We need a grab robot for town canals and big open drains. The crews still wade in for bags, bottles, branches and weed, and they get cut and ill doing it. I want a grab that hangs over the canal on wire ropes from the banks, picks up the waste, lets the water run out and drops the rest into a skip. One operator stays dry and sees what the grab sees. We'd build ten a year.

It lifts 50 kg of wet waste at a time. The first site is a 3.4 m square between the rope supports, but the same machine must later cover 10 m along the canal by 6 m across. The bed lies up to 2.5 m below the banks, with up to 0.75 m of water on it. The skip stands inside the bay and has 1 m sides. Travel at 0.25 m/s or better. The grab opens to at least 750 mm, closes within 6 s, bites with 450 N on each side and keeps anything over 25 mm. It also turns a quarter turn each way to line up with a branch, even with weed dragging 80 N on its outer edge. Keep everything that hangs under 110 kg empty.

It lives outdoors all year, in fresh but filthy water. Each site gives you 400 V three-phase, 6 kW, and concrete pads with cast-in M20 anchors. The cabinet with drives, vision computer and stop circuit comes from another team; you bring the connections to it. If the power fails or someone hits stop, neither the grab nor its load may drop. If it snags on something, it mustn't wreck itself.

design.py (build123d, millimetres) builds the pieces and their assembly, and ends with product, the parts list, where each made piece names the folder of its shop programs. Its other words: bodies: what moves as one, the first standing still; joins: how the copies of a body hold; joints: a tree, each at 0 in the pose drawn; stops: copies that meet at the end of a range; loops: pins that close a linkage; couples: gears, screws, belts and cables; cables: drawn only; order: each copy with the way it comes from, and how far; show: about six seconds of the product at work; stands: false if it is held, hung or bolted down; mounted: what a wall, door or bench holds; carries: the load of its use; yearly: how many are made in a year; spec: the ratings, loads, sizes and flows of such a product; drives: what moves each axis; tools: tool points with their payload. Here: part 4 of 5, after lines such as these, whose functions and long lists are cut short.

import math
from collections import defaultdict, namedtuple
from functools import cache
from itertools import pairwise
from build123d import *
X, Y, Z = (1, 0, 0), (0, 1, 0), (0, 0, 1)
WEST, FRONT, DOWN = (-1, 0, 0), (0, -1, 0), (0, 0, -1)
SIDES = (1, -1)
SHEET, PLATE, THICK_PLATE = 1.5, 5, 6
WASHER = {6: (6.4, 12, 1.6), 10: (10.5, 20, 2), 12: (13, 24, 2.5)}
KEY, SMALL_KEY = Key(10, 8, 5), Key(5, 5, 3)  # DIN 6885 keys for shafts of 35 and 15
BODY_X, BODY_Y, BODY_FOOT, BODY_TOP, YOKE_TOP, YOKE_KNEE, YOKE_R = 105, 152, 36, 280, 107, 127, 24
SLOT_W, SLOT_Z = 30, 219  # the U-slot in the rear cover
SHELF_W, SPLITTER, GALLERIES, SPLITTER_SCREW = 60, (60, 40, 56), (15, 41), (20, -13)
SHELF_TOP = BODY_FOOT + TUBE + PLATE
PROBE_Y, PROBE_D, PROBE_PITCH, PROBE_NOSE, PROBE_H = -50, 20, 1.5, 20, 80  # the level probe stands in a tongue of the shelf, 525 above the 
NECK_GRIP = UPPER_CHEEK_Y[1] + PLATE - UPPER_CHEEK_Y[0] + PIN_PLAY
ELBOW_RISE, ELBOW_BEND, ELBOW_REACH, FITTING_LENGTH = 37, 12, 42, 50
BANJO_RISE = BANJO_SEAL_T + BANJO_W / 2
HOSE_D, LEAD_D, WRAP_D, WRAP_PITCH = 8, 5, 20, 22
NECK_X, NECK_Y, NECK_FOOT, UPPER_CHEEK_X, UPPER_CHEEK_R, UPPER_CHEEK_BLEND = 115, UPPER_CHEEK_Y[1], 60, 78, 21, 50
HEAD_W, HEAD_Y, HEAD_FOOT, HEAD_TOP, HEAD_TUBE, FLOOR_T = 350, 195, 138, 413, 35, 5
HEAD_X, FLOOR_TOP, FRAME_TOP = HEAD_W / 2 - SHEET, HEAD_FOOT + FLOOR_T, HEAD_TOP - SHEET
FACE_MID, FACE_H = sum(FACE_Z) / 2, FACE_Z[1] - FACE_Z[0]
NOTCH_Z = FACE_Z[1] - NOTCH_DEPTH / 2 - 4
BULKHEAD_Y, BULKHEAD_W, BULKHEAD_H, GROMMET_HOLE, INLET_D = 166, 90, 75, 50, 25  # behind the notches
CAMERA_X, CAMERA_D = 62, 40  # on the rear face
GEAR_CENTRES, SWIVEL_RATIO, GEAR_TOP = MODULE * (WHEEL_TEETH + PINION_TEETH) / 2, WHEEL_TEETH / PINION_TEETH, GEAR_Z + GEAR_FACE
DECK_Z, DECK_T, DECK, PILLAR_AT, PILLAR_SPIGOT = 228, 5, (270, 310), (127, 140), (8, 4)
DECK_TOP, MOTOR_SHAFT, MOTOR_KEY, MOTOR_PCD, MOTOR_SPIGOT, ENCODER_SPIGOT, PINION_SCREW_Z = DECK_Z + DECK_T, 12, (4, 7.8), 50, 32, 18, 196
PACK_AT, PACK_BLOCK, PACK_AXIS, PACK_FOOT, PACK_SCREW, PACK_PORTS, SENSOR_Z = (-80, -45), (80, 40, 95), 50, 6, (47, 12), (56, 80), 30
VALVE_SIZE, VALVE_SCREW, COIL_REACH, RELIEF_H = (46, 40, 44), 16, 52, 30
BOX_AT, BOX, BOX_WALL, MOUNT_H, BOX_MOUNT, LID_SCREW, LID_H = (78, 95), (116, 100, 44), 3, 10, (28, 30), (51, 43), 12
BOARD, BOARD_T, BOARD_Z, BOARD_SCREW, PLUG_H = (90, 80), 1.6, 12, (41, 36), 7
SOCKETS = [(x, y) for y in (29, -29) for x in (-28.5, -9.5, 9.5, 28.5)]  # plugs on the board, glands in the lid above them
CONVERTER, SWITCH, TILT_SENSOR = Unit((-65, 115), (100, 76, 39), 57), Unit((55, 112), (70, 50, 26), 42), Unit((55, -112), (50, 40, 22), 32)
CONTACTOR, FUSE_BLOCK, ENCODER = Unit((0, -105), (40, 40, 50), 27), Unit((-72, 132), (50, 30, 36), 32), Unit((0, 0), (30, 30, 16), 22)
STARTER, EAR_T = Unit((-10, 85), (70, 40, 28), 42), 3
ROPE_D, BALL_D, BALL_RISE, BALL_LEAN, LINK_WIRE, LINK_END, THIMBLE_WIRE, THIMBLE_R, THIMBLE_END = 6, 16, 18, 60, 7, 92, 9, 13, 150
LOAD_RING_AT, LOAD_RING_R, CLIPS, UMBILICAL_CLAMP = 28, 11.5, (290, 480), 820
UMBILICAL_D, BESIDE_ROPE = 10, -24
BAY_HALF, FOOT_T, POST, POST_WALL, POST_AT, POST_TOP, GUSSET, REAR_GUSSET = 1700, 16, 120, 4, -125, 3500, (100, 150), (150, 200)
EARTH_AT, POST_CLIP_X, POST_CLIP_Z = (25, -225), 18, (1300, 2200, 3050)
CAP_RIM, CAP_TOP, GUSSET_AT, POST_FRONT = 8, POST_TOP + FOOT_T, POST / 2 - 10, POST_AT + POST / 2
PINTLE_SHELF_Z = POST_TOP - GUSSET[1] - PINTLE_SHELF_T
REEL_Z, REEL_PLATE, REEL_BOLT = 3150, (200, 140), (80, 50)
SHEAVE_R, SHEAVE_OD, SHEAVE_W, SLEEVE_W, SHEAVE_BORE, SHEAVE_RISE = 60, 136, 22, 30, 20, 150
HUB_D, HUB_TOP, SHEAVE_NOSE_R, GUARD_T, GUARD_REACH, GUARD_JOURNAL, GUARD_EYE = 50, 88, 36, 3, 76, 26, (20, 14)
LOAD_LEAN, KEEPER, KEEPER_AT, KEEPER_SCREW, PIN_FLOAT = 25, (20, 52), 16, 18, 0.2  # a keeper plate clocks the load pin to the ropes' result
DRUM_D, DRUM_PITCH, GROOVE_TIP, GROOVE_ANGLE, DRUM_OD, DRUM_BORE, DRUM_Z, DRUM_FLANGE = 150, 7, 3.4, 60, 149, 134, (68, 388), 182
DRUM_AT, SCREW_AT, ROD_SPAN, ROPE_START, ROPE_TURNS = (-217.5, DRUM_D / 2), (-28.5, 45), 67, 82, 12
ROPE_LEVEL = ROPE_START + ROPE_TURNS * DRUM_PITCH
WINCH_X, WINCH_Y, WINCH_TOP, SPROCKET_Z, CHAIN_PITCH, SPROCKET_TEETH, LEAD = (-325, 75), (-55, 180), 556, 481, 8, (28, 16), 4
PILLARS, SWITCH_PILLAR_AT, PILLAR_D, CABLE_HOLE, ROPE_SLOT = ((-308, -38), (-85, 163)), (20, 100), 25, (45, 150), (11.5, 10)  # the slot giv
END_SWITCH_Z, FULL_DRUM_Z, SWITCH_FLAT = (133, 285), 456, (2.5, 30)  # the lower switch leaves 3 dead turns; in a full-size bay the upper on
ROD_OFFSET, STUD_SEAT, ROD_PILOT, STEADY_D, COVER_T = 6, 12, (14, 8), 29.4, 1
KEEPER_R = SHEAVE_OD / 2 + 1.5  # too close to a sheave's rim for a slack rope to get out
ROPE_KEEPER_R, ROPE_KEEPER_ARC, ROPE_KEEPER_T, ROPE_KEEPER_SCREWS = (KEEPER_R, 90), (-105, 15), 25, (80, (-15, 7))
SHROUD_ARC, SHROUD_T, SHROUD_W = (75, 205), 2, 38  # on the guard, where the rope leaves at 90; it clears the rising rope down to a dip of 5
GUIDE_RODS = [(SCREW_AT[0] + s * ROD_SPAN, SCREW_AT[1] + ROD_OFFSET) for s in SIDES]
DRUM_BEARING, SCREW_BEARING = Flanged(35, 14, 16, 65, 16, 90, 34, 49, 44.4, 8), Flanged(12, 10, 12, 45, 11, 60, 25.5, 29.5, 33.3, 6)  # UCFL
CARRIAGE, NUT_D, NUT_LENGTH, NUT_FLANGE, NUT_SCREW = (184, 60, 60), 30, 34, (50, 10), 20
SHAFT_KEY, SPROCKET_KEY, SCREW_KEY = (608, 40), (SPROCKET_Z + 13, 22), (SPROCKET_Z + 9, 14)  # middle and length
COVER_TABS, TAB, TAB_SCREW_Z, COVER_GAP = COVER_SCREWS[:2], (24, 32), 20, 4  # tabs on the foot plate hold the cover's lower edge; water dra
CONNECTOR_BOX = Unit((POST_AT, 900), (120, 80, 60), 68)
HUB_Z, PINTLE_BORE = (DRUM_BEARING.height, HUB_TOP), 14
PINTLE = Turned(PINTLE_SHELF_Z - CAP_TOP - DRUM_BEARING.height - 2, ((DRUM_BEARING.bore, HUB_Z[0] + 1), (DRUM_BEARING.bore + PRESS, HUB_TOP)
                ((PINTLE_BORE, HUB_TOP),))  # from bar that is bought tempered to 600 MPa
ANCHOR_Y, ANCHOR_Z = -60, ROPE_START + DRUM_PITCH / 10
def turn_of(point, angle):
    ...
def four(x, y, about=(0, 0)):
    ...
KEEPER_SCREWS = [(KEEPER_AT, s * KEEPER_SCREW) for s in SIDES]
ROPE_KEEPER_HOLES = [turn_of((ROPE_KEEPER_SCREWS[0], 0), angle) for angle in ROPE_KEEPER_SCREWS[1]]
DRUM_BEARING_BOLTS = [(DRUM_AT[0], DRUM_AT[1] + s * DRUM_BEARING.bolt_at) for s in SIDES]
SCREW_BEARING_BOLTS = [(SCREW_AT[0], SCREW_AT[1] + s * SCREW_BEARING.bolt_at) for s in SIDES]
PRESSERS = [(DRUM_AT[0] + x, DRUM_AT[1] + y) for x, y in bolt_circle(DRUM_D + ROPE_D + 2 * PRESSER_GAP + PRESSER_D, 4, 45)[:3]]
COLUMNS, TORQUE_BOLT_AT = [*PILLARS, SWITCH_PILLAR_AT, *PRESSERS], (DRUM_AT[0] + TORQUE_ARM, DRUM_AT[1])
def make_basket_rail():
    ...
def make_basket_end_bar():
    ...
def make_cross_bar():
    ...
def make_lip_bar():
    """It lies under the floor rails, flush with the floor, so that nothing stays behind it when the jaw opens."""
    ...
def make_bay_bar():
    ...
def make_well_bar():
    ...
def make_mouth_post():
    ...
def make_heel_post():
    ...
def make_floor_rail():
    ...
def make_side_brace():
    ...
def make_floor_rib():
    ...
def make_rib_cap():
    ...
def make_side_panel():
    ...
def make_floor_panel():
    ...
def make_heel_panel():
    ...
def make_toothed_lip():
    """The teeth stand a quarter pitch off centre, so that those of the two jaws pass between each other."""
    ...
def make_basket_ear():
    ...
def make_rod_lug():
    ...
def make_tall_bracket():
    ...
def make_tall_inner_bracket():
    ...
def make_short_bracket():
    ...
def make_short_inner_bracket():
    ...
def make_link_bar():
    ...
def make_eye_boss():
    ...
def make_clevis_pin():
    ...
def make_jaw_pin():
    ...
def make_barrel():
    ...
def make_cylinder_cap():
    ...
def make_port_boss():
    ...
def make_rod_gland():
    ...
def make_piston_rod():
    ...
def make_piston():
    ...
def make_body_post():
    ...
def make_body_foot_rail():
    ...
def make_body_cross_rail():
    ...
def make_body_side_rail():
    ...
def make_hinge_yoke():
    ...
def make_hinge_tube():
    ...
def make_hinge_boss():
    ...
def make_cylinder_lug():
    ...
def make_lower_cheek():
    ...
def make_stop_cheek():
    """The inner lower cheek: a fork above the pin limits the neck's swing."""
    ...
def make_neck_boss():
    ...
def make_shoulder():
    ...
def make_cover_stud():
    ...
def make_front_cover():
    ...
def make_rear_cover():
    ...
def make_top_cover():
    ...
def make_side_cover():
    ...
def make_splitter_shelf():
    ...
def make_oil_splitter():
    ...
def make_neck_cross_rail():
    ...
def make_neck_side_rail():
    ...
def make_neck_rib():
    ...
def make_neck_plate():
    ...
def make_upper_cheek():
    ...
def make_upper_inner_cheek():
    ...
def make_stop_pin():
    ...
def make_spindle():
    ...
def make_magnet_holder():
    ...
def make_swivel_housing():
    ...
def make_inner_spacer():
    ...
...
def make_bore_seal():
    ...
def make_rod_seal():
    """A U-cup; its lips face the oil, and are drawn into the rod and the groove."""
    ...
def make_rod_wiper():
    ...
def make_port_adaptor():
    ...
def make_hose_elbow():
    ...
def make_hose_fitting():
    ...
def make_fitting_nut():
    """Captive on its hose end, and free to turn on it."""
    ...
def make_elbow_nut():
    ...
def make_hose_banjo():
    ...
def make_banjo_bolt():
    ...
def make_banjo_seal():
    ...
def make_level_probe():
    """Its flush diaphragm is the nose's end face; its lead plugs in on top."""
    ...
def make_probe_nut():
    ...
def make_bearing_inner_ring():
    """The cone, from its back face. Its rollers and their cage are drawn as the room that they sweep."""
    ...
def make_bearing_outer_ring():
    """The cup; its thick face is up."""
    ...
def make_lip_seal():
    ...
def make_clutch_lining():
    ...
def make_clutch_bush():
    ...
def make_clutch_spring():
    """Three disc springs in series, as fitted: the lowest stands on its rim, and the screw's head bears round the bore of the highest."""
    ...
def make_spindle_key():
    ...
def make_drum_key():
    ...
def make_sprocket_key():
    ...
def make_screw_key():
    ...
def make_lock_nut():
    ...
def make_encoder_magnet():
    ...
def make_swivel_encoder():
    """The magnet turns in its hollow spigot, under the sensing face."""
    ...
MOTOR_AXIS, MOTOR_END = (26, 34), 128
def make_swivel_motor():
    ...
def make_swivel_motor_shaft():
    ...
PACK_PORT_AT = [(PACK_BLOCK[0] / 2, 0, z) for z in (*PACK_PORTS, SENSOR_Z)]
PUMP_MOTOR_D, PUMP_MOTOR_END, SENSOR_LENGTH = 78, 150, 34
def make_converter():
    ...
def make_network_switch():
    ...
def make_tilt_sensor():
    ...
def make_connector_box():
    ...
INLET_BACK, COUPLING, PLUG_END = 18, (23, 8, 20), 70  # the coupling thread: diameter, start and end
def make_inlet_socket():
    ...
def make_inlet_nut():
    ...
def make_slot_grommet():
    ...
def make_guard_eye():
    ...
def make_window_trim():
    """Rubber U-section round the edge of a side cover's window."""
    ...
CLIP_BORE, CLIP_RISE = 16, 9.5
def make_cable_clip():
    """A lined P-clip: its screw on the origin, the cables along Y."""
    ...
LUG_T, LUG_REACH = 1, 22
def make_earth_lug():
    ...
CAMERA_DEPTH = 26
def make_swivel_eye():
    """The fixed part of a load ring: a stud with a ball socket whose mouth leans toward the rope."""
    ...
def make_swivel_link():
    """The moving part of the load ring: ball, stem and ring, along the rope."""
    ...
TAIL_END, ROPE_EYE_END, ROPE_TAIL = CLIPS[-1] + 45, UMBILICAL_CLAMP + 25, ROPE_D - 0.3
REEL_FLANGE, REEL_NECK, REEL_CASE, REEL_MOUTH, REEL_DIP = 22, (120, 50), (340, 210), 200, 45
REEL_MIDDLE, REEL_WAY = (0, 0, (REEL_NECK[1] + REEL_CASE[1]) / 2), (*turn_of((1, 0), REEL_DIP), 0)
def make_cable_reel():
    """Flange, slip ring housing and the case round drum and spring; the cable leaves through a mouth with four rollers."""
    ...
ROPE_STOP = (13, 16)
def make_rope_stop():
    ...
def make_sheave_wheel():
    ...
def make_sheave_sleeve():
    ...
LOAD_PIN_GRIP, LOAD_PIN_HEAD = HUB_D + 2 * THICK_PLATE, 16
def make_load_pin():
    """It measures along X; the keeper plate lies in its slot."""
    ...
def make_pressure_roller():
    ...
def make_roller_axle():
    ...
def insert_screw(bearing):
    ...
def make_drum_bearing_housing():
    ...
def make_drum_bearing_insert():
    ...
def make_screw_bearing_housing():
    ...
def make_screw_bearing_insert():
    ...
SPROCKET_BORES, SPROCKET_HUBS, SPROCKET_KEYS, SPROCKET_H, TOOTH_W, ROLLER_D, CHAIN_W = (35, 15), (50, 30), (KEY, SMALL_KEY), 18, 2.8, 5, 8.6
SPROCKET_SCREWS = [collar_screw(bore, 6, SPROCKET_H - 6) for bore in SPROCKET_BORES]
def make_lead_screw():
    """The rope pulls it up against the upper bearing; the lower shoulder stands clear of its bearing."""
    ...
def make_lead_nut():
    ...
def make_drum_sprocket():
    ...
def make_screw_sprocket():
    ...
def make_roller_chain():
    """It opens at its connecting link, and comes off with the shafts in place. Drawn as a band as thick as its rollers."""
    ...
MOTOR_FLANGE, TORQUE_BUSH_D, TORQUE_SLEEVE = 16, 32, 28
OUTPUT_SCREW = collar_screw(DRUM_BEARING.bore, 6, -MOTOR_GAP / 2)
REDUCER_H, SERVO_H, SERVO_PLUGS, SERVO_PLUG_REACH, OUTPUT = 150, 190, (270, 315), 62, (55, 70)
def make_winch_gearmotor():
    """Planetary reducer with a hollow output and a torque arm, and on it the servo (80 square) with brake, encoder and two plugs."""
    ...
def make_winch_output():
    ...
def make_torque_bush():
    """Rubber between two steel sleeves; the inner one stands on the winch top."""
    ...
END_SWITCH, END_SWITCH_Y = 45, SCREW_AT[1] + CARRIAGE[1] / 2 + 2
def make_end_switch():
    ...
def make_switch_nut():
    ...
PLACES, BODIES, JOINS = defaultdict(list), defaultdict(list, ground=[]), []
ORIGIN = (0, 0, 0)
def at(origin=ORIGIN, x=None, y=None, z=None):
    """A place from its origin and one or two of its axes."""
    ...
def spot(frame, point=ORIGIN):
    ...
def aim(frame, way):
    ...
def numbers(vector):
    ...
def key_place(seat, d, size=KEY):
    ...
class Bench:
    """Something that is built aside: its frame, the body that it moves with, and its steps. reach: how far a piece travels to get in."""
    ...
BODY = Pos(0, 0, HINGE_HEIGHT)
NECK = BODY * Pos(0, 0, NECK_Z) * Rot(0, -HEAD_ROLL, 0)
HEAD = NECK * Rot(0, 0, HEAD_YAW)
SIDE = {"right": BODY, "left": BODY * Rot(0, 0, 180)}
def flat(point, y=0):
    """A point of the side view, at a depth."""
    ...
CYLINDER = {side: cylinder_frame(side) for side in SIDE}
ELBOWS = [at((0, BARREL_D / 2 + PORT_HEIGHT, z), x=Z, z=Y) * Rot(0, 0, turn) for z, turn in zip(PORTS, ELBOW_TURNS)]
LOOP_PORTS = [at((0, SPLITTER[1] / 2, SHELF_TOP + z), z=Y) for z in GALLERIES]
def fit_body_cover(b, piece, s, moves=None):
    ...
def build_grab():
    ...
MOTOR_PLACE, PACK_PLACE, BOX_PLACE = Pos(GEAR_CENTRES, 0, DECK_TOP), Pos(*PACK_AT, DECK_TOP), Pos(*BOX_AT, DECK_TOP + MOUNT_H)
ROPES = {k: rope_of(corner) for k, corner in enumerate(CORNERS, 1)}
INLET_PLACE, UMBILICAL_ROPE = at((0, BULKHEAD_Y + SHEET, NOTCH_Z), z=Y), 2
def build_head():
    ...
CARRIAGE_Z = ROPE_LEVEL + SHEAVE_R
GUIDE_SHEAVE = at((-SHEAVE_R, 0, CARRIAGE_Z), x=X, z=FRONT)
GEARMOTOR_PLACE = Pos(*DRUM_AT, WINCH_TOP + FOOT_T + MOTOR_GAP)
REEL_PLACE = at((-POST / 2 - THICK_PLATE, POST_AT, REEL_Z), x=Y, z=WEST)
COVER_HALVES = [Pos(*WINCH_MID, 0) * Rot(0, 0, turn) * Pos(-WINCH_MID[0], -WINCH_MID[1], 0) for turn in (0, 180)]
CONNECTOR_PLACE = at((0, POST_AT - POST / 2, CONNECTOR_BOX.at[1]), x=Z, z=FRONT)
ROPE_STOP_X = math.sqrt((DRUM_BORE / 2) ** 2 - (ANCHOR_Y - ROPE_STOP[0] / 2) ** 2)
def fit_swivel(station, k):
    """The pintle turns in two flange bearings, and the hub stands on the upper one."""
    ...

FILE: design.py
def fit_top_sheave(station, k):
    b = Bench(station.name, f"swivel {k}", ROPES[k].swivel, 300)
    centre, guard = Vector(SHEAVE_R, 0, SHEAVE_RISE), b.frame.inverse() * ROPES[k].guard
    arm, fan = Bench(f"guard {k}", f"guard {k}", b.frame, 60), guard * at((0, GUARD_Y, 0), x=X, z=FRONT)
    arm.weld("Guard shroud", fan * Rot(0, 0, SHROUD_ARC[0]) * at((KEEPER_R + SHROUD_T, 0, 0), x=Y, z=WEST), FRONT, arm.put("Rope guard", fan))
    arm.put("Guard eye", guard * at((GUARD_REACH - GUARD_T, 0, SHEAVE_R), z=X))
    arm.put("Sheave spacer", at(centre + (0, HUB_D / 2, 0), z=FRONT), body=b.body)
    arm.put_unit(at(centre, z=Y), FRONT, ("Sheave sleeve", b.body), ("Sheave wheel", f"top sheave {k}"))
    b.take(arm, X)
    b.put("Sheave spacer", at(centre - (0, HUB_D / 2, 0), z=Y), Z)
    up = flat(turn_of((1, 0), 90 + LOAD_LEAN))
    b.put("Load pin", at(centre + (0, LOAD_PIN_GRIP / 2 + PIN_FLOAT, 0), x=up, z=Y))
    keeper = at(centre - (0, LOAD_PIN_GRIP / 2, 0), x=up, z=FRONT)
    b.put("Keeper plate", keeper, up)
    b.screws("Keeper screw", [spot(keeper, (x, y, PLATE)) for x, y in KEEPER_SCREWS], FRONT)
    station.steps += b.steps


def build_drum(k):
    b = Bench(f"drum {k}", f"drum {k}", ROPES[k].station * Pos(*DRUM_AT, 0), 650)
    shaft = b.put("Drum shaft")
    lower = b.weld("Drum flange", Pos(0, 0, DRUM_Z[0] - THICK_PLATE), DOWN, shaft)
    b.weld("Drum flange", Pos(0, 0, DRUM_Z[1]), Z, shaft, b.weld("Rope drum", Location(), Z, lower))
    b.put("Rope stop", at((ROPE_STOP_X, ANCHOR_Y, ANCHOR_Z), z=WEST), "threaded")
    b.put("Sprocket key", key_place(SPROCKET_KEY, DRUM_BEARING.bore))
    b.put("Drum sprocket", Pos(0, 0, SPROCKET_Z))
    b.put("Hub screw", Pos(0, 0, SPROCKET_Z) * at(SPROCKET_SCREWS[0].at, z=Y))
    return b


def build_level_wind(k):
    b = Bench(f"level wind {k}", f"carriage {k}", ROPES[k].station, 600)
    centre, half = Vector(*SCREW_AT, CARRIAGE_Z), CARRIAGE[2] / 2
    carriage = b.put("Carriage", Pos(centre))
    for x, y in GUIDE_RODS:
        b.bush("Bronze bush", carriage, (x, y, CARRIAGE_Z), Z, half)
    b.put_unit(Pos(centre + (0, 0, half)), Z, ("Lead nut", b.body), ("Lead screw", f"screw {k}", Pos(*SCREW_AT, 0)))
    b.screws("Nut screw", [centre + (0, s * NUT_SCREW, half + NUT_FLANGE[1]) for s in SIDES], Z)
    b.put_unit(GUIDE_SHEAVE, FRONT, ("Sheave sleeve", b.body), ("Sheave wheel", f"guide sheave {k}"))
    b.put("Sheave stud", GUIDE_SHEAVE * Pos(0, 0, SLEEVE_W / 2))
    keeper = GUIDE_SHEAVE * Pos(0, 0, -SLEEVE_W / 2)
    b.put("Rope keeper", keeper)
    for piece, z in (("Small washer", ROPE_KEEPER_T), ("Rope keeper screw", ROPE_KEEPER_T + WASHER[6][2])):
        b.screws(piece, [spot(keeper, (x, y, z)) for x, y in ROPE_KEEPER_HOLES], FRONT)
    b.body = f"screw {k}"
    b.put("Screw key", Pos(*SCREW_AT, 0) * key_place(SCREW_KEY, SPROCKET_BORES[1], SMALL_KEY))
    b.put("Screw sprocket", Pos(*SCREW_AT, SPROCKET_Z))
    b.put("Hub screw", Pos(*SCREW_AT, SPROCKET_Z) * at(SPROCKET_SCREWS[1].at, z=Y))
    return b


def bearing_place(centre, z, way):
    return at((*centre, z), y=Y, z=way)


def fit_bearings(bench, k, z, way):
    for part, centre, bolts, screw, base in (("Drum", DRUM_AT, DRUM_BEARING_BOLTS, "Bearing bolt", DRUM_BEARING.base),
                                             ("Screw", SCREW_AT, SCREW_BEARING_BOLTS, "Flange bolt", SCREW_BEARING.base)):
        bench.put_unit(bearing_place(centre, z, way), way, (f"{part} bearing housing", "ground"), (f"{part} bearing insert", f"{part.lower()} {k}"))
        bench.screws(screw, [(x, y, z + way[2] * base) for x, y in bolts], way)

def build_station(k):
    b = Bench(f"station {k}", "ground", ROPES[k].station, 700)
    foot = b.put("Foot plate")
    post = b.weld("Station post", at((0, POST_AT, (FOOT_T + POST_TOP) / 2), x=Z, z=FRONT), Z, foot)
    cap = b.weld("Post cap", Pos(0, 0, POST_TOP), Z, post)
    shelf = b.weld("Pintle shelf", Pos(0, 0, PINTLE_SHELF_Z), Y, post)
    centred = Pos(0, 0, -THICK_PLATE / 2)
    for s in SIDES:
        b.weld("Gusset", at((s * POST / 2, POST_AT - GUSSET_AT, FOOT_T), x=(s, 0, 0), y=Z) * centred, (s, 0, 0), post, foot)
        b.weld("Rear gusset", at((s * GUSSET_AT, POST_AT - POST / 2, FOOT_T), x=FRONT, y=Z) * centred, FRONT, post, foot)
        b.weld("Gusset", at((s * GUSSET_AT, POST_FRONT, POST_TOP), x=Y, y=DOWN) * centred, Y, post, cap, shelf)
    if k == UMBILICAL_ROPE:
        b.weld("Reel plate", REEL_PLACE * Pos(0, 0, -THICK_PLATE), WEST, post)
    for half in COVER_HALVES:
        for x, y in COVER_TABS:
            b.weld("Cover tab", half * at((x, y, FOOT_T), y=Z, z=X if x == WINCH_X[1] else Y) * Pos(0, 0, -THICK_PLATE), Z, foot)
    fit_swivel(b, k)
    fit_top_sheave(b, k)
    if k == UMBILICAL_ROPE:
        b.put("Cable reel", REEL_PLACE)
        b.screws("Flange bolt", [spot(REEL_PLACE, (x, y, -THICK_PLATE)) for x, y in four(*REEL_BOLT)], X)
    b.put("Connector box", CONNECTOR_PLACE)
    b.screws("Cover screw", [spot(CONNECTOR_PLACE, (s * CONNECTOR_BOX.ears, 0, EAR_T)) for s in SIDES], FRONT)
    clips = [at((POST_CLIP_X, POST_AT - POST / 2, z), x=X, z=FRONT) for z in POST_CLIP_Z]
    b.put_all("Cable clip", clips)
    b.screws("Cover screw", [spot(clip, (0, 0, EAR_T)) for clip in clips], FRONT)
    b.put("Earth lug", at((*EARTH_AT, FOOT_T), x=WEST))
    b.put("Earth screw", Pos(*EARTH_AT, FOOT_T + LUG_T))
    fit_bearings(b, k, FOOT_T, Z)
    for piece, places in (("Guide rod", GUIDE_RODS[:1]), ("Steady rod", GUIDE_RODS[1:]), ("Winch pillar", PILLARS), ("Switch pillar", [SWITCH_PILLAR_AT])):
        b.put_all(piece, [Pos(x, y, FOOT_T) for x, y in places])
    b.take(build_drum(k), Z)
    for n, (x, y) in zip("abc", PRESSERS):
        b.put_unit(Pos(x, y, FOOT_T), Y if y > DRUM_AT[1] else WEST, ("Roller axle", "ground"), ("Pressure roller", f"roller {k}{n}"))
    b.screws("Column screw", [(x, y, 0) for x, y in GUIDE_RODS + COLUMNS], DOWN)
    b.take(build_level_wind(k), Z)
    b.screws("End switch", [(SWITCH_PILLAR_AT[0], END_SWITCH_Y, z) for z in END_SWITCH_Z], Y)
    b.screws("Switch nut", [(SWITCH_PILLAR_AT[0], SWITCH_PILLAR_AT[1] + PILLAR_D / 2 - SWITCH_FLAT[0], z) for z in END_SWITCH_Z], Y)
    top = Bench(f"winch top {k}", "ground", b.frame, 80)
    top.put("Winch top", Pos(0, 0, WINCH_TOP))
    fit_bearings(top, k, WINCH_TOP, DOWN)
    b.take(top, Z)
    b.screws("Clevis washer", [(x, y, WINCH_TOP + FOOT_T) for x, y in GUIDE_RODS], Z)
    b.screws("Winch bolt", [(x, y, WINCH_TOP + FOOT_T + rise) for row, rise in ((GUIDE_RODS, WASHER[10][2]), (COLUMNS, 0)) for x, y in row], Z)
    for z, way in ((FOOT_T, Z), (WINCH_TOP, DOWN)):  # the inserts are locked only now, where the frame has put them
        for piece, centre, bearing, body in (("Collar screw", DRUM_AT, DRUM_BEARING, "drum"), ("Hub screw", SCREW_AT, SCREW_BEARING, "screw")):
            b.put(piece, bearing_place(centre, z, way) * at(insert_screw(bearing).at, z=Y), body=f"{body} {k}")
    b.put("Roller chain", at((*DRUM_AT, SPROCKET_Z + TOOTH_W / 2), x=Vector(SCREW_AT) - Vector(DRUM_AT)), "opened")
    b.put("Drum key", Pos(*DRUM_AT, 0) * key_place(SHAFT_KEY, DRUM_BEARING.bore), body=f"drum {k}")
    drive = Bench(f"drive {k}", "ground", b.frame, 60)
    case, _ = drive.put_unit(GEARMOTOR_PLACE, Z, ("Winch gearmotor", "ground"), ("Winch output", f"drum {k}"))
    drive.join("press", "Torque bush", Pos(*TORQUE_BOLT_AT, WINCH_TOP + FOOT_T), Z, case)
    b.take(drive, Z)
    b.put("Hub screw", GEARMOTOR_PLACE * at(OUTPUT_SCREW.at, z=Y), body=f"drum {k}")
    b.put("Torque bolt", Pos(*TORQUE_BOLT_AT, WINCH_TOP + FOOT_T + TORQUE_SLEEVE))
    for half in COVER_HALVES:
        b.put("Winch cover", half * at((WINCH_X[1] + COVER_T, WINCH_Y[1] + COVER_T, FOOT_T + COVER_GAP), x=X, y=Z), aim(half, X))
        for way in (X, Y):
            points = [Vector(x, y, z) + Vector(way) * COVER_T for x, y, z in COVER_FIXINGS if (x == WINCH_X[1]) == (way == X)]
            b.screws("Cover screw", [spot(half, point) for point in points], aim(half, way), [aim(half, way) * 30, (0, 0, 600)])
    return b


def build_robot():
    b = Bench("robot", "neck", Location(), 900)
    for k in ROPES:
        b.take(build_station(k), Z)
    b.take(build_grab(), Z)
    b.take(build_head(), Z)
    b.frame = NECK
    for s in SIDES:
        b.put("Neck pin", at((0, s * (NECK_Y + PLATE), 0), z=(0, s, 0)))
        b.nut(12, (0, s * (NECK_Y + PLATE - NECK_GRIP), 0), (0, -s, 0), [(0, -s * 30, 0), (500, 0, 0)])
    b.frame, b.body, over_link = BODY, "body", [(0, 28, 0), (0, 0, 30), (0, 600, 0)]
    for port in LOOP_PORTS:  # the hose loop and the probe's lead come from the head, and are connected through the body's open rear
        b.hose_end("fitting", port, [(0, 20, 0), (0, 0, 80), (0, 600, 0)])
    fit_body_cover(b, "Rear cover", 1, over_link)
    b.put("Slot grommet", at((0, BODY_Y, SLOT_Z), z=Y))
    for k, rope in ROPES.items():
        b.frame, b.body = rope.end, f"rope end {k}"
        link = b.join("linked", "Quick link", Location(), "opened", f"Swivel link-{k}")
        eye = b.join("linked", "Rope eye", Location(), "threaded", link)
        for x in CLIPS:
            b.join("clamp", "Rope clip", Pos(x, 0, 0), "opened", eye)
        if k == UMBILICAL_ROPE:
            b.join("clamp", "Umbilical clamp", Pos(UMBILICAL_CLAMP, 0, 0), "opened", eye)
    return b


ROBOT = build_robot()


# ======== Ropes, hoses and cables

def point(body, frame, place, way):
    return [body, numbers(spot(frame, place)), numbers(aim(frame, way))]


def route(body, frame, radius, *corners):
    """Straight runs with a bend at each corner."""
    corners = [Vector(corner) for corner in corners]
    ways = [(b - a).normalized() for a, b in pairwise(corners)]
    points = [(corners[0], ways[0])]
    for corner, (before, after) in zip(corners[1:], pairwise(ways)):
        back = radius * math.tan(math.radians(before.get_angle(after)) / 2)
        points += [(corner - before * back, before), (corner + after * back, after)]
    return [point(body, frame, place, way) for place, way in (*points, (corners[-1], ways[-1]))]


def cable(d, finish, *runs):
    return {"d": d, "finish": finish, "through": [p for run in runs for p in run]}


def wire_rope(k):
    rope, drum, end = ROPES[k], ROPES[k].station * Pos(*DRUM_AT, 0), f"rope end {k}"
    anchor = [point(f"drum {k}", drum, (x, ANCHOR_Y, ANCHOR_Z), X) for x in (ROPE_STOP_X - ROPE_STOP[1], 44)]
    wound = [point(f"drum {k}", drum * Rot(0, 0, a), (0, -DRUM_D / 2, ROPE_START + DRUM_PITCH * a / 360), X) for a in range(60, 360 * ROPE_TURNS, 30)]
    rising = [point(f"carriage {k}", rope.station, (x, 0, ROPE_LEVEL), X) for x in (DRUM_AT[0], -SHEAVE_R)]
    rising += [point(f"carriage {k}", rope.station * GUIDE_SHEAVE * Rot(0, 0, a), (0, -SHEAVE_R, 0), X) for a in (30, 60, 90)]
    rising += [point("ground", rope.station, (0, 0, z), Z) for z in (WINCH_TOP, CAP_TOP + PINTLE.start)]
    over = [point(f"swivel {k}", rope.swivel * Pos(SHEAVE_R, 0, SHEAVE_RISE) * Rot(0, a, 0), (-SHEAVE_R, 0, 0), Z) for a in (0, 30, 60, 90, 115)]
    falling = [point(f"guard {k}", rope.guard, (x, 0, SHEAVE_R), X) for x in (0, GUARD_REACH + 10)]
    return cable(ROPE_D, "stainless steel", anchor, wound, rising, over, falling, [point(end, rope.end, (ROPE_EYE_END, 0, 0), WEST)])


BOX_Y, BOX_SIDE = POST_AT - (POST + CONNECTOR_BOX.size[2]) / 2, CONNECTOR_BOX.size[1] / 2
BOX_Z, POST_FACE = CONNECTOR_BOX.at[1], POST_AT - POST / 2


def up_the_post(k, s, d, height, *corners):
    """From the connector box up the back of the post, through its clips, and on from a height."""
    x, y, top = s * (CLIP_BORE - d - 0.6) / 2, POST_FACE - CLIP_RISE, BOX_Z + CONNECTOR_BOX.size[0] / 2
    socket = (s * BOX_SIDE / 2, BOX_Y)
    return route("ground", ROPES[k].station, 35, (*socket, top), (*socket, top + 60), (x, y, top + 160), (x, y, height), *corners)


def station_cables(k):
    station, leads = ROPES[k].station, []
    for d, finish, height, rise in zip((10, 7), ("orange plastic", "grey plastic"), SERVO_PLUGS, (-35, 0)):
        x, y, z = spot(GEARMOTOR_PLACE, (SERVO_PLUG_REACH, 0, height))
        leads.append(cable(d, finish, route("ground", station, 40, (x, y, z), (-100, y, z), (-100, BOX_Y, BOX_Z + rise), (-BOX_SIDE, BOX_Y, BOX_Z + rise))))
    for z, aside, rise in zip(END_SWITCH_Z, (2.2, -2.2), (-35, -15)):
        x, y = SWITCH_PILLAR_AT[0], CABLE_HOLE[1] + aside
        leads.append(cable(4, "black rubber", route("ground", station, 15, (x, END_SWITCH_Y + END_SWITCH, z), (x, y, z), (CABLE_HOLE[0], y, z + 60),
                                                    (CABLE_HOLE[0], y, BOX_Z + rise), (90, BOX_Y, BOX_Z + rise), (BOX_SIDE, BOX_Y, BOX_Z + rise))))
    pin = route(f"swivel {k}", ROPES[k].swivel, 25, (SHEAVE_R, 100, HUB_Z[1]), (SHEAVE_R, 100, SHEAVE_RISE), (SHEAVE_R, LOAD_PIN_GRIP / 2 + PIN_FLOAT + LOAD_PIN_HEAD, SHEAVE_RISE))
    x, y, z = EARTH_AT[0] - LUG_REACH, EARTH_AT[1], FOOT_T + 3.5
    earth = route("ground", station, 15, (x - 28, y, BOX_Z - CONNECTOR_BOX.size[0] / 2), (x - 28, y, z), (x, y, z))
    return [*leads, cable(5, "black rubber", up_the_post(k, 1, 5, POST_TOP - 200, (-105, POST_FACE - CLIP_RISE, POST_TOP - 60)), pin), cable(4, "green plastic", earth)]


def wrap_frames(line):
    """Frames along a line, four to each turn of a spiral wrap, each with how far along it lies."""
    count, side, frames = 4 * round(line.length / WRAP_PITCH), Vector(X), []
    for n in range(count + 1):
        way = line % (n / count)
        side = (side - way * side.dot(way)).normalized()
        frames.append((n / count, at(line @ (n / count), x=side, z=way)))
    return frames


def spiral_wrap(d, radius, frames):
    return cable(d, "#7d8290 plastic", [point(body, frame * Rot(0, 0, 90 * n), (radius, 0, 0), (0, 2 * math.pi * radius, WRAP_PITCH)) for n, (body, frame) in enumerate(frames)])


BEHIND_DECK, LEAVES_ROPE = DECK[1] / 2 + 8, 210
SLACK = ((-200, HEAD_Y + 70, NOTCH_Z - 35), (-50, HEAD_Y + 115, NOTCH_Z + 5))  # the umbilical's bow, which passes over the camera
RUN_OUT = (1.2, 1.2)  # how straight a bow leaves its two ends: no bend is under 40


def umbilical(k=UMBILICAL_ROPE):
    """48 V and Ethernet: up the rear left post to the reel's slip rings; from the reel, which keeps it taut and clear of the running rope, to a clamp on the
    rope's end; and from there, wrapped and slack, to the plug in the head's rear notch."""
    rope, end = ROPES[k], f"rope end {k}"
    x, y, z = spot(REEL_PLACE, (0, -REEL_NECK[0] / 2, (REEL_FLANGE + REEL_NECK[1]) / 2))
    feed = up_the_post(k, -1, UMBILICAL_D, z - 30, (x, POST_FACE - 15, z + 80), (x, y, z + 80), (x, y, z))
    beside, plug = rope.end * Pos(0, BESIDE_ROPE, 0), HEAD * INLET_PLACE
    line = Wire([Line(spot(beside, (UMBILICAL_CLAMP - 20, 0, 0)), spot(beside, (LEAVES_ROPE, 0, 0))).edge(),
                 Spline(spot(beside, (LEAVES_ROPE, 0, 0)), *(spot(HEAD, place) for place in SLACK), spot(plug, (0, 0, PLUG_END + 8)),
                        tangents=(aim(beside, WEST), aim(plug, DOWN)), tangent_scalars=RUN_OUT).edge()])
    frames = [(end if t < 0.8 else "head", frame) for t, frame in wrap_frames(line)]
    free = [point("ground", rope.station * REEL_PLACE, Vector(REEL_MIDDLE) + Vector(REEL_WAY) * (REEL_MOUTH - 20), REEL_WAY), point(end, beside, (UMBILICAL_CLAMP + 20, 0, 0), WEST),
            *(point(body, frame, ORIGIN, Z) for body, frame in frames[:-4:4]), point("head", plug, (0, 0, PLUG_END), DOWN)]
    return [*(cable(UMBILICAL_D, "light grey plastic", run) for run in (feed, free)), spiral_wrap(7, 4.5, frames)]


def head_leads():
    """The wiring inside the head, each lead by its corners."""
    board, glands = BOX_PLACE.position.Z + BOARD_Z + BOARD_T + PLUG_H, [(BOX_AT[0] + x, BOX_AT[1] + y) for x, y in SOCKETS]
    coil_z, coil = DECK_TOP + PACK_BLOCK[2] + RELIEF_H + VALVE_SIZE[2] / 2, VALVE_SIZE[1] / 2 + COIL_REACH
    fuse_top, switch_top, (fx, fy), (px, py), (cx, cy) = DECK_TOP + FUSE_BLOCK.size[2], FLOOR_TOP + SWITCH.size[2], FUSE_BLOCK.at, PACK_AT, CONTACTOR.at
    rear, motor_x, converter_top, (tx, ty) = cy + CONTACTOR.size[1] / 2, GEAR_CENTRES + MOTOR_AXIS[0], FLOOR_TOP + CONVERTER.size[2], TILT_SENSOR.at
    from_board = [
        [(fx, fy, 362), (fx, fy, fuse_top)],  # 24 V in
        [(px, py + coil + 45, coil_z), (px, py + coil, coil_z)],  # valve coil A
        [(px + 50, py - coil - 30, 395), (px, py - coil - 30, coil_z), (px, py - coil, coil_z)],  # valve coil B
        [(glands[3][0], BEHIND_DECK, 340), (glands[3][0], BEHIND_DECK, 205), (78, 125, 195), (78, 125, switch_top)],  # bus
        [(0, 0, 340), (0, 0, DECK_TOP + ENCODER.size[2])],  # encoder
        [(24, -12, 350), (24, -12, DECK_TOP + SENSOR_Z), (24, py, DECK_TOP + SENSOR_Z), (px + PACK_BLOCK[0] / 2 + SENSOR_LENGTH, py, DECK_TOP + SENSOR_Z)],  # pressure sensor
        [(50, cy, 360), (50, cy, 270), (cx + CONTACTOR.size[0] / 2, cy, 270)],  # contactor coil
        [(motor_x, -100, 340), (motor_x, -100, DECK_TOP + MOTOR_AXIS[1] + 28)]]  # swivel motor
    leads = [(5, [(*gland, board), (*gland, rest[0][2]), *rest]) for gland, rest in zip(glands, from_board)]
    leads += [(5, [(s * CAMERA_X, HEAD_Y - CAMERA_DEPTH, FACE_MID), (s * CAMERA_X, 152, FACE_MID), (s * 22, 152, 262), (s * 22, 168, 210), (x, 125, 195), (x, 125, switch_top)])
              for s, x in zip(SIDES, (55, 32))]
    leads += [(6, [(CONVERTER.at[0] + CONVERTER.size[0] / 2, 95, 158), (SWITCH.at[0] - SWITCH.size[0] / 2, 95, 158)]),
              (UMBILICAL_D, [(0, BULKHEAD_Y + SHEET - INLET_BACK, NOTCH_Z), (0, 112, NOTCH_Z), (0, 112, 295), (0, 172, 262), (0, 172, 213), (-35, 115, 213), (-35, 115, converter_top)]),
              (7, [(-92, 120, converter_top), (-92, 120, 205), (-92, BEHIND_DECK + 6, 205), (-92, BEHIND_DECK + 6, 250), (-92, fy + FUSE_BLOCK.size[1] / 2, 250)]),
              (5, [(tx + TILT_SENSOR.size[0] / 2, ty, 157), (112, ty, 157), (112, ty, 190), (112, 98, 190), (112, 98, 157), (SWITCH.at[0] + SWITCH.size[0] / 2, 98, 157)]),
              (6, [(fx + 17, fy, fuse_top), (fx + 17, fy, 292), (9, 85, 292), (9, -50, 246), (9, rear, 246)]),
              (6, [(-15, rear, 244), (-22, -25, 244), (-22, STARTER.at[1] - STARTER.size[0] / 2, 244)]),
              (6, [(-20, 70, DECK_TOP + STARTER.size[2]), (-20, 70, DECK_TOP + PACK_AXIS), (px + PUMP_MOTOR_D / 2, 70, DECK_TOP + PACK_AXIS)])]
    return [cable(d, "black rubber", route("head", HEAD, 3 * d, *corners)) for d, corners in leads]


# The loop from the head's front notch round to the body's rear slot, in the body's frame
LOOP = ((26, -270, 645), (114, -310, 589), (247, -320, 497), (362, -300, 388), (428, -270, 326), (446, -240, 276), (424, -190, 214),
        (373, -130, 176), (301, -20, 160), (245, 90, 180), (205, 170, 218), (150, 212, 240), (60, 220, 228))
LOOP_APEX = 0.48


def hose_loop():
    """The two hoses from the valve to the splitter, the level probe's lead in the groove between them, and the spiral wrap round all three."""
    to_body = BODY.inverse() * HEAD
    line = Spline(spot(to_body, (0, -BULKHEAD_Y, NOTCH_Z)), *LOOP, (0, BODY_Y, SLOT_Z), tangents=(aim(to_body, FRONT), FRONT), tangent_scalars=RUN_OUT)
    frames, hoses = [("head" if t < LOOP_APEX else "body", BODY * frame) for t, frame in wrap_frames(line)], []
    for s, port, gallery in zip(SIDES, PACK_PORT_AT, GALLERIES):
        x, y, z = spot(PACK_PLACE, Vector(port) + (FITTING_LENGTH, 0, 0))
        start = route("head", HEAD, 3 * HOSE_D, (x, y, z), (x + 4 * HOSE_D, y, z), (x + 4 * HOSE_D, y - 5 * HOSE_D, z),
                      (s * HOSE_D / 2, -125 - s * HOSE_D, NOTCH_Z), (s * HOSE_D / 2, 40 - HEAD_Y, NOTCH_Z))
        across, low = spot(BODY.inverse() * frames[-1][1], (s * HOSE_D / 2, 0, 0)), SHELF_TOP + gallery
        end = route("body", BODY, 3 * HOSE_D, across - (0, 10, 0), (-s * 6, 100 + s * HOSE_D / 2, across.Z), (0, 100 + s * HOSE_D / 2, low), (0, SPLITTER[1] / 2 + FITTING_LENGTH, low))
        hoses.append(cable(HOSE_D, "black rubber", start, [point(body, frame, (s * HOSE_D / 2, 0, 0), Z) for body, frame in frames[::8]], end))
    groove, switch_top = (0, -HOSE_D / 2 - 1.5, 0), FLOOR_TOP + SWITCH.size[2]
    first, last = (spot(base.inverse() * frame, groove) for base, (_, frame) in ((HEAD, frames[0]), (BODY, frames[-1])))
    start = route("head", HEAD, 3 * LEAD_D, (78, 100, switch_top), (78, 100, 198), (104, 60, 198), (104, -BULKHEAD_Y, 198), (104, -BULKHEAD_Y, 300),
                  (first.X, -140, 300), (first.X, -140, first.Z), first + (0, 10, 0))
    end = route("body", BODY, 3 * LEAD_D, last - (0, 10, 0), (last.X, PROBE_Y, last.Z), (0, PROBE_Y, SHELF_TOP + PROBE_H))
    lead = cable(LEAD_D, "black rubber", start, [point(body, frame, groove, Z) for body, frame in frames[::8]], end)
    return [*hoses, lead, spiral_wrap(HOSE_D, (WRAP_D - HOSE_D) / 2, frames)]


def cylinder_hoses(side):
    """Each has a bow that gives as the barrel swings: the cap's hose outside the body, and the rod's hose, which needs 14 mm, a loop inside it."""
    barrel, r, (low, high) = f"{side} barrel", 3.25 * HOSE_D, (SHELF_TOP + z for z in GALLERIES)

    def from_elbow(port, straight, *corners):
        """The first bend swings with the barrel."""
        start = (spot(SIDE[side].inverse() * CYLINDER[side] * port, (ELBOW_REACH + run, 0, ELBOW_RISE)) for run in (0, straight))
        return [[barrel if n < 3 else body, *place] for n, (body, *place) in enumerate(route("body", SIDE[side], r, *start, *corners))]

    x, turn = SPLITTER[0] / 2 + BANJO_RISE, -ELBOW_REACH - 15
    bow = from_elbow(ELBOWS[0], 45, (BODY_X + 5, 0, high), (SPLITTER[0] / 2 + FITTING_LENGTH, 0, high))
    inward = from_elbow(ELBOWS[1], 25, (BODY_X + 12, 25, low), (x + 2 * r, -20, low), (x + 2 * r, turn, low))
    loop = [point("body", SIDE[side], (*place, low), way) for place, way in (((x + r, turn - r), WEST), ((x, turn), Y), ((x, -ELBOW_REACH), Y))]
    return [cable(HOSE_D, "black rubber", bow), cable(HOSE_D, "black rubber", inward, loop)]


# Supply rails (the shore cabinet with isolator, drives, vision computer and stop relay is left out; its cables plug into the connector boxes)
#   400 V 3~, 2.5 A to each winch: servo drive in the cabinet, orange cable with the 24 V brake pair, grey cable for the multi-turn encoder,
#   and an earth lead to a screw of its own on the foot plate.
#   24 V, 0.1 A to each station: two end switches and the load pin, to inputs in the cabinet; a winch stops paying out when its pin reads a slack rope.
#   48 V, 14 A at most (fused 16 A in the cabinet, on 2 x 2.5 mm2) and Ethernet by reel and umbilical to the converter, and on to the network switch,
#   which feeds the two cameras (PoE, 5 W each), the tilt sensor (RS-485, 1 W) and, through the hose loop, the level probe (RS-485, 24 V, 0.5 W).
#   Water cut-out: the probe reads how deep the body hangs in the water, and is zeroed in the air at each lift. With the head's tilt this gives the height of the
#   lowest corner of its floor; at 100 above the water (lips 850 deep, with the head level), or if either sensor is silent, the winches stop and may only lift.
#   24 V, 30 A from the converter to the fuse block, 22 A with all loads on: 20 A through the contactor and the starter to the pump motor,
#   which runs on 13 A and is ramped up with 18 A at most; 5 A to the control board.
#   Control board: bridge for the swivel motor (limited to 2.9 A), three low-side outputs for valve coils A and B (0.85 A) and the contactor,
#   5 V, 0.1 A from a switching regulator for the controller, the swivel encoder and the pressure sensor, and the RS-485 bus to the network switch.
#   When the encoder turns without the motor, the clutch is slipping: the jaws and the winches stop.
#   The stop buttons on the banks take the torque off all four drives, let the brakes fall in and cut the 48 V; the valve then locks the jaws.
CABLES = [*map(wire_rope, ROPES), *hose_loop(), *(hose for side in SIDE for hose in cylinder_hoses(side)),
          *umbilical(), *head_leads(), *(lead for k in ROPES for lead in station_cables(k))]


@cache
def built(make):
    return make()


if __name__ == "__main__":
    assembly = Compound(children=[
        *[place * built(make_foot_plate) for place in PLACES["Foot plate"]],  # Foot plate
        *[place * built(make_station_post) for place in PLACES["Station post"]],  # Station post
        *[place * built(make_post_cap) for place in PLACES["Post cap"]],  # Post cap
        *[place * built(make_pintle_shelf) for place in PLACES["Pintle shelf"]],  # Pintle shelf
        *[place * built(make_gusset) for place in PLACES["Gusset"]],  # Gusset
        *[place * built(make_rear_gusset) for place in PLACES["Rear gusset"]],  # Rear gusset
        *[place * built(make_cover_tab) for place in PLACES["Cover tab"]],  # Cover tab
        *[place * built(make_drum_bearing_housing) for place in PLACES["Drum bearing housing"]],  # Drum bearing housing
        *[place * built(make_drum_bearing_insert) for place in PLACES["Drum bearing insert"]],  # Drum bearing insert
        *[place * built(make_bearing_bolt) for place in PLACES["Bearing bolt"]],  # Bearing bolt
        *[place * built(make_swivel_hub) for place in PLACES["Swivel hub"]],  # Swivel hub
        *[place * built(make_sheave_cheek) for place in PLACES["Sheave cheek"]],  # Sheave cheek
        *[place * built(make_pintle) for place in PLACES["Pintle"]],  # Pintle
        *[place * built(make_collar_screw) for place in PLACES["Collar screw"]],  # Collar screw
        *[place * built(make_sheave_spacer) for place in PLACES["Sheave spacer"]],  # Sheave spacer
        *[place * built(make_rope_guard) for place in PLACES["Rope guard"]],  # Rope guard
        *[place * built(make_guard_shroud) for place in PLACES["Guard shroud"]],  # Guard shroud
        *[place * built(make_guard_eye) for place in PLACES["Guard eye"]],  # Guard eye
        *[place * built(make_sheave_sleeve) for place in PLACES["Sheave sleeve"]],  # Sheave sleeve
        *[place * built(make_sheave_wheel) for place in PLACES["Sheave wheel"]],  # Sheave wheel
        *[place * built(make_load_pin) for place in PLACES["Load pin"]],  # Load pin
        *[place * built(make_keeper_plate) for place in PLACES["Keeper plate"]],  # Keeper plate
        *[place * built(make_keeper_screw) for place in PLACES["Keeper screw"]],  # Keeper screw
        *[place * built(make_connector_box) for place in PLACES["Connector box"]],  # Connector box
        *[place * built(make_cover_screw) for place in PLACES["Cover screw"]],  # Cover screw
        *[place * built(make_cable_clip) for place in PLACES["Cable clip"]],  # Cable clip
        *[place * built(make_earth_lug) for place in PLACES["Earth lug"]],  # Earth lug
        *[place * built(make_earth_screw) for place in PLACES["Earth screw"]],  # Earth screw
        *[place * built(make_screw_bearing_housing) for place in PLACES["Screw bearing housing"]],  # Screw bearing housing
        *[place * built(make_screw_bearing_insert) for place in PLACES["Screw bearing insert"]],  # Screw bearing insert
        *[place * built(make_flange_bolt) for place in PLACES["Flange bolt"]],  # Flange bolt
        *[place * built(make_guide_rod) for place in PLACES["Guide rod"]],  # Guide rod
        *[place * built(make_steady_rod) for place in PLACES["Steady rod"]],  # Steady rod
        *[place * built(make_winch_pillar) for place in PLACES["Winch pillar"]],  # Winch pillar
        *[place * built(make_switch_pillar) for place in PLACES["Switch pillar"]],  # Switch pillar
        *[place * built(make_drum_shaft) for place in PLACES["Drum shaft"]],  # Drum shaft
        *[place * built(make_drum_flange) for place in PLACES["Drum flange"]],  # Drum flange
        *[place * built(make_rope_drum) for place in PLACES["Rope drum"]],  # Rope drum
        *[place * built(make_rope_stop) for place in PLACES["Rope stop"]],  # Rope stop
        *[place * built(make_sprocket_key) for place in PLACES["Sprocket key"]],  # Sprocket key
        *[place * built(make_drum_sprocket) for place in PLACES["Drum sprocket"]],  # Drum sprocket
        *[place * built(make_hub_screw) for place in PLACES["Hub screw"]],  # Hub screw
        *[place * built(make_roller_axle) for place in PLACES["Roller axle"]],  # Roller axle
        *[place * built(make_pressure_roller) for place in PLACES["Pressure roller"]],  # Pressure roller
        *[place * built(make_column_screw) for place in PLACES["Column screw"]],  # Column screw
        *[place * built(make_carriage) for place in PLACES["Carriage"]],  # Carriage
        *[place * built(make_bronze_bush) for place in PLACES["Bronze bush"]],  # Bronze bush
        *[place * built(make_lead_nut) for place in PLACES["Lead nut"]],  # Lead nut
        *[place * built(make_lead_screw) for place in PLACES["Lead screw"]],  # Lead screw
        *[place * built(make_nut_screw) for place in PLACES["Nut screw"]],  # Nut screw
        *[place * built(make_sheave_stud) for place in PLACES["Sheave stud"]],  # Sheave stud
        *[place * built(make_rope_keeper) for place in PLACES["Rope keeper"]],  # Rope keeper
        *[place * built(make_small_washer) for place in PLACES["Small washer"]],  # Small washer
        *[place * built(make_rope_keeper_screw) for place in PLACES["Rope keeper screw"]],  # Rope keeper screw
        *[place * built(make_screw_key) for place in PLACES["Screw key"]],  # Screw key
        *[place * built(make_screw_sprocket) for place in PLACES["Screw sprocket"]],  # Screw sprocket
        *[place * built(make_end_switch) for place in PLACES["End switch"]],  # End switch
        *[place * built(make_switch_nut) for place in PLACES["Switch nut"]],  # Switch nut
        *[place * built(make_winch_top) for place in PLACES["Winch top"]],  # Winch top
        *[place * built(make_clevis_washer) for place in PLACES["Clevis washer"]],  # Clevis washer
        *[place * built(make_winch_bolt) for place in PLACES["Winch bolt"]],  # Winch bolt
        *[place * built(make_roller_chain) for place in PLACES["Roller chain"]],  # Roller chain
        *[place * built(make_drum_key) for place in PLACES["Drum key"]],  # Drum key
        *[place * built(make_winch_gearmotor) for place in PLACES["Winch gearmotor"]],  # Winch gearmotor
        *[place * built(make_winch_output) for place in PLACES["Winch output"]],  # Winch output
        *[place * built(make_torque_bush) for place in PLACES["Torque bush"]],  # Torque bush
        *[place * built(make_torque_bolt) for place in PLACES["Torque bolt"]],  # Torque bolt

        *[place * built(make_winch_cover) for place in PLACES["Winch cover"]],  # Winch cover
        *[place * built(make_reel_plate) for place in PLACES["Reel plate"]],  # Reel plate
        *[place * built(make_cable_reel) for place in PLACES["Cable reel"]],  # Cable reel
        *[place * built(make_body_cross_rail) for place in PLACES["Body cross rail"]],  # Body cross rail
        *[place * built(make_body_side_rail) for place in PLACES["Body side rail"]],  # Body side rail
        *[place * built(make_body_post) for place in PLACES["Body post"]],  # Body post
        *[place * built(make_body_foot_rail) for place in PLACES["Body foot rail"]],  # Body foot rail
        *[place * built(make_cylinder_lug) for place in PLACES["Cylinder lug"]],  # Cylinder lug
        *[place * built(make_shoulder) for place in PLACES["Shoulder"]],  # Shoulder
        *[place * built(make_splitter_shelf) for place in PLACES["Splitter shelf"]],  # Splitter shelf
        *[place * built(make_hinge_yoke) for place in PLACES["Hinge yoke"]],  # Hinge yoke
        *[place * built(make_hinge_tube) for place in PLACES["Hinge tube"]],  # Hinge tube
        *[place * built(make_hinge_boss) for place in PLACES["Hinge boss"]],  # Hinge boss
        *[place * built(make_cover_stud) for place in PLACES["Cover stud"]],  # Cover stud
        *[place * built(make_lower_cheek) for place in PLACES["Lower cheek"]],  # Lower cheek
        *[place * built(make_stop_cheek) for place in PLACES["Stop cheek"]],  # Stop cheek
        *[place * built(make_neck_boss) for place in PLACES["Neck boss"]],  # Neck boss
        *[place * built(make_rivet_nut) for place in PLACES["Rivet nut"]],  # Rivet nut
        *[place * built(make_jaw_bush) for place in PLACES["Jaw bush"]],  # Jaw bush
        *[place * built(make_neck_bush) for place in PLACES["Neck bush"]],  # Neck bush
        *[place * built(make_oil_splitter) for place in PLACES["Oil splitter"]],  # Oil splitter
        *[place * built(make_port_adaptor) for place in PLACES["Port adaptor"]],  # Port adaptor
        *[place * built(make_level_probe) for place in PLACES["Level probe"]],  # Level probe
        *[place * built(make_probe_nut) for place in PLACES["Probe nut"]],  # Probe nut
        *[place * built(make_banjo_seal) for place in PLACES["Banjo seal"]],  # Banjo seal
        *[place * built(make_hose_banjo) for place in PLACES["Hose banjo"]],  # Hose banjo
        *[place * built(make_banjo_bolt) for place in PLACES["Banjo bolt"]],  # Banjo bolt
        *[place * built(make_hose_elbow) for place in PLACES["Hose elbow"]],  # Hose elbow
        *[place * built(make_elbow_nut) for place in PLACES["Elbow nut"]],  # Elbow nut
        *[place * built(make_hose_fitting) for place in PLACES["Hose fitting"]],  # Hose fitting
        *[place * built(make_fitting_nut) for place in PLACES["Fitting nut"]],  # Fitting nut
        *[place * built(make_button_screw) for place in PLACES["Button screw"]],  # Button screw
        *[place * built(make_side_cover) for place in PLACES["Side cover"]],  # Side cover
        *[place * built(make_window_trim) for place in PLACES["Window trim"]],  # Window trim
        *[place * built(make_panel_screw) for place in PLACES["Panel screw"]],  # Panel screw
        *[place * built(make_rear_cover) for place in PLACES["Rear cover"]],  # Rear cover
        *[place * built(make_front_cover) for place in PLACES["Front cover"]],  # Front cover
        *[place * built(make_slot_grommet) for place in PLACES["Slot grommet"]],  # Slot grommet
        *[place * built(make_top_cover) for place in PLACES["Top cover"]],  # Top cover
        *[place * built(make_basket_rail) for place in PLACES["Basket rail"]],  # Basket rail
        *[place * built(make_basket_end_bar) for place in PLACES["Basket end bar"]],  # Basket end bar
        *[place * built(make_cross_bar) for place in PLACES["Cross bar"]],  # Cross bar
        *[place * built(make_bay_bar) for place in PLACES["Bay bar"]],  # Bay bar
        *[place * built(make_well_bar) for place in PLACES["Well bar"]],  # Well bar
        *[place * built(make_mouth_post) for place in PLACES["Mouth post"]],  # Mouth post
        *[place * built(make_heel_post) for place in PLACES["Heel post"]],  # Heel post
        *[place * built(make_floor_rail) for place in PLACES["Floor rail"]],  # Floor rail
        *[place * built(make_side_brace) for place in PLACES["Side brace"]],  # Side brace
        *[place * built(make_lip_bar) for place in PLACES["Lip bar"]],  # Lip bar
        *[place * built(make_floor_rib) for place in PLACES["Floor rib"]],  # Floor rib
        *[place * built(make_rib_cap) for place in PLACES["Rib cap"]],  # Rib cap
        *[place * built(make_basket_ear) for place in PLACES["Basket ear"]],  # Basket ear
        *[place * built(make_rod_lug) for place in PLACES["Rod lug"]],  # Rod lug
        *[place * built(make_short_bracket) for place in PLACES["Short bracket"]],  # Short bracket
        *[place * built(make_short_inner_bracket) for place in PLACES["Short inner bracket"]],  # Short inner bracket
        *[place * built(make_side_panel) for place in PLACES["Side panel"]],  # Side panel
        *[place * built(make_floor_panel) for place in PLACES["Floor panel"]],  # Floor panel
        *[place * built(make_heel_panel) for place in PLACES["Heel panel"]],  # Heel panel
        *[place * built(make_toothed_lip) for place in PLACES["Toothed lip"]],  # Toothed lip
        *[place * built(make_lip_bolt) for place in PLACES["Lip bolt"]],  # Lip bolt
        *[place * built(make_lip_nut) for place in PLACES["Lip nut"]],  # Lip nut
        *[place * built(make_jaw_pin) for place in PLACES["Jaw pin"]],  # Jaw pin
        *[place * built(make_pin_washer) for place in PLACES["Pin washer"]],  # Pin washer
        *[place * built(make_pin_nut) for place in PLACES["Pin nut"]],  # Pin nut
        *[place * built(make_tall_bracket) for place in PLACES["Tall bracket"]],  # Tall bracket
        *[place * built(make_tall_inner_bracket) for place in PLACES["Tall inner bracket"]],  # Tall inner bracket
        *[place * built(make_rod_gland) for place in PLACES["Rod gland"]],  # Rod gland
        *[place * built(make_rod_seal) for place in PLACES["Rod seal"]],  # Rod seal
        *[place * built(make_bore_seal) for place in PLACES["Bore seal"]],  # Bore seal
        *[place * built(make_rod_wiper) for place in PLACES["Rod wiper"]],  # Rod wiper
        *[place * built(make_piston) for place in PLACES["Piston"]],  # Piston
        *[place * built(make_piston_rod) for place in PLACES["Piston rod"]],  # Piston rod
        *[place * built(make_eye_boss) for place in PLACES["Eye boss"]],  # Eye boss
        *[place * built(make_eye_bush) for place in PLACES["Eye bush"]],  # Eye bush
        *[place * built(make_barrel) for place in PLACES["Barrel"]],  # Barrel
        *[place * built(make_port_boss) for place in PLACES["Port boss"]],  # Port boss
        *[place * built(make_cylinder_cap) for place in PLACES["Cylinder cap"]],  # Cylinder cap
        *[place * built(make_clevis_pin) for place in PLACES["Clevis pin"]],  # Clevis pin
        *[place * built(make_clevis_nut) for place in PLACES["Clevis nut"]],  # Clevis nut
        *[place * built(make_link_bar) for place in PLACES["Link bar"]],  # Link bar
        *[place * built(make_head_floor) for place in PLACES["Head floor"]],  # Head floor
        *[place * built(make_head_cross_rail) for place in PLACES["Head cross rail"]],  # Head cross rail
        *[place * built(make_head_side_rail) for place in PLACES["Head side rail"]],  # Head side rail
        *[place * built(make_head_rib) for place in PLACES["Head rib"]],  # Head rib
        *[place * built(make_head_cross_rib) for place in PLACES["Head cross rib"]],  # Head cross rib
        *[place * built(make_head_post) for place in PLACES["Head post"]],  # Head post
        *[place * built(make_post_sleeve) for place in PLACES["Post sleeve"]],  # Post sleeve
        *[place * built(make_rope_lug) for place in PLACES["Rope lug"]],  # Rope lug
        *[place * built(make_face_strip) for place in PLACES["Face strip"]],  # Face strip
        *[place * built(make_hose_bulkhead) for place in PLACES["Hose bulkhead"]],  # Hose bulkhead
        *[place * built(make_inlet_bulkhead) for place in PLACES["Inlet bulkhead"]],  # Inlet bulkhead
        *[place * built(make_inlet_socket) for place in PLACES["Inlet socket"]],  # Inlet socket
        *[place * built(make_inlet_nut) for place in PLACES["Inlet nut"]],  # Inlet nut
        *[place * built(make_swivel_eye) for place in PLACES["Swivel eye"]],  # Swivel eye
        *[place * built(make_swivel_link) for place in PLACES["Swivel link"]],  # Swivel link
        *[place * built(make_swivel_housing) for place in PLACES["Swivel housing"]],  # Swivel housing
        *[place * built(make_lip_seal) for place in PLACES["Lip seal"]],  # Lip seal
        *[place * built(make_bearing_outer_ring) for place in PLACES["Bearing outer ring"]],  # Bearing outer ring
        *[place * built(make_bearing_inner_ring) for place in PLACES["Bearing inner ring"]],  # Bearing inner ring
        *[place * built(make_inner_spacer) for place in PLACES["Inner spacer"]],  # Inner spacer
        *[place * built(make_housing_screw) for place in PLACES["Housing screw"]],  # Housing screw
        *[place * built(make_converter) for place in PLACES["Converter"]],  # Converter
        *[place * built(make_network_switch) for place in PLACES["Network switch"]],  # Network switch
        *[place * built(make_tilt_sensor) for place in PLACES["Tilt sensor"]],  # Tilt sensor
        *[place * built(make_deck_pillar) for place in PLACES["Deck pillar"]],  # Deck pillar
        *[place * built(make_neck_cross_rail) for place in PLACES["Neck cross rail"]],  # Neck cross rail
        *[place * built(make_neck_side_rail) for place in PLACES["Neck side rail"]],  # Neck side rail
        *[place * built(make_neck_rib) for place in PLACES["Neck rib"]],  # Neck rib
        *[place * built(make_neck_plate) for place in PLACES["Neck plate"]],  # Neck plate
        *[place * built(make_upper_inner_cheek) for place in PLACES["Upper inner cheek"]],  # Upper inner cheek
        *[place * built(make_stop_pin) for place in PLACES["Stop pin"]],  # Stop pin
        *[place * built(make_upper_cheek) for place in PLACES["Upper cheek"]],  # Upper cheek
        *[place * built(make_neck_buffer) for place in PLACES["Neck buffer"]],  # Neck buffer
        *[place * built(make_spindle) for place in PLACES["Spindle"]],  # Spindle
        *[place * built(make_spindle_screw) for place in PLACES["Spindle screw"]],  # Spindle screw
        *[place * built(make_magnet_holder) for place in PLACES["Magnet holder"]],  # Magnet holder
        *[place * built(make_encoder_magnet) for place in PLACES["Encoder magnet"]],  # Encoder magnet
        *[place * built(make_spindle_key) for place in PLACES["Spindle key"]],  # Spindle key
        *[place * built(make_clutch_hub) for place in PLACES["Clutch hub"]],  # Clutch hub
        *[place * built(make_clutch_lining) for place in PLACES["Clutch lining"]],  # Clutch lining
        *[place * built(make_clutch_bush) for place in PLACES["Clutch bush"]],  # Clutch bush
        *[place * built(make_gear_wheel) for place in PLACES["Gear wheel"]],  # Gear wheel
        *[place * built(make_pressure_plate) for place in PLACES["Pressure plate"]],  # Pressure plate
        *[place * built(make_clutch_spring) for place in PLACES["Clutch spring"]],  # Clutch spring
        *[place * built(make_clutch_screw) for place in PLACES["Clutch screw"]],  # Clutch screw
        *[place * built(make_stop_screw) for place in PLACES["Stop screw"]],  # Stop screw
        *[place * built(make_lock_nut) for place in PLACES["Lock nut"]],  # Lock nut
        *[place * built(make_deck) for place in PLACES["Deck"]],  # Deck
        *[place * built(make_clinch_nut) for place in PLACES["Clinch nut"]],  # Clinch nut
        *[place * built(make_swivel_motor) for place in PLACES["Swivel motor"]],  # Swivel motor
        *[place * built(make_swivel_motor_shaft) for place in PLACES["Swivel motor shaft"]],  # Swivel motor shaft
        *[place * built(make_pinion) for place in PLACES["Pinion"]],  # Pinion
        *[place * built(make_set_screw) for place in PLACES["Set screw"]],  # Set screw
        *[place * built(make_swivel_encoder) for place in PLACES["Swivel encoder"]],  # Swivel encoder
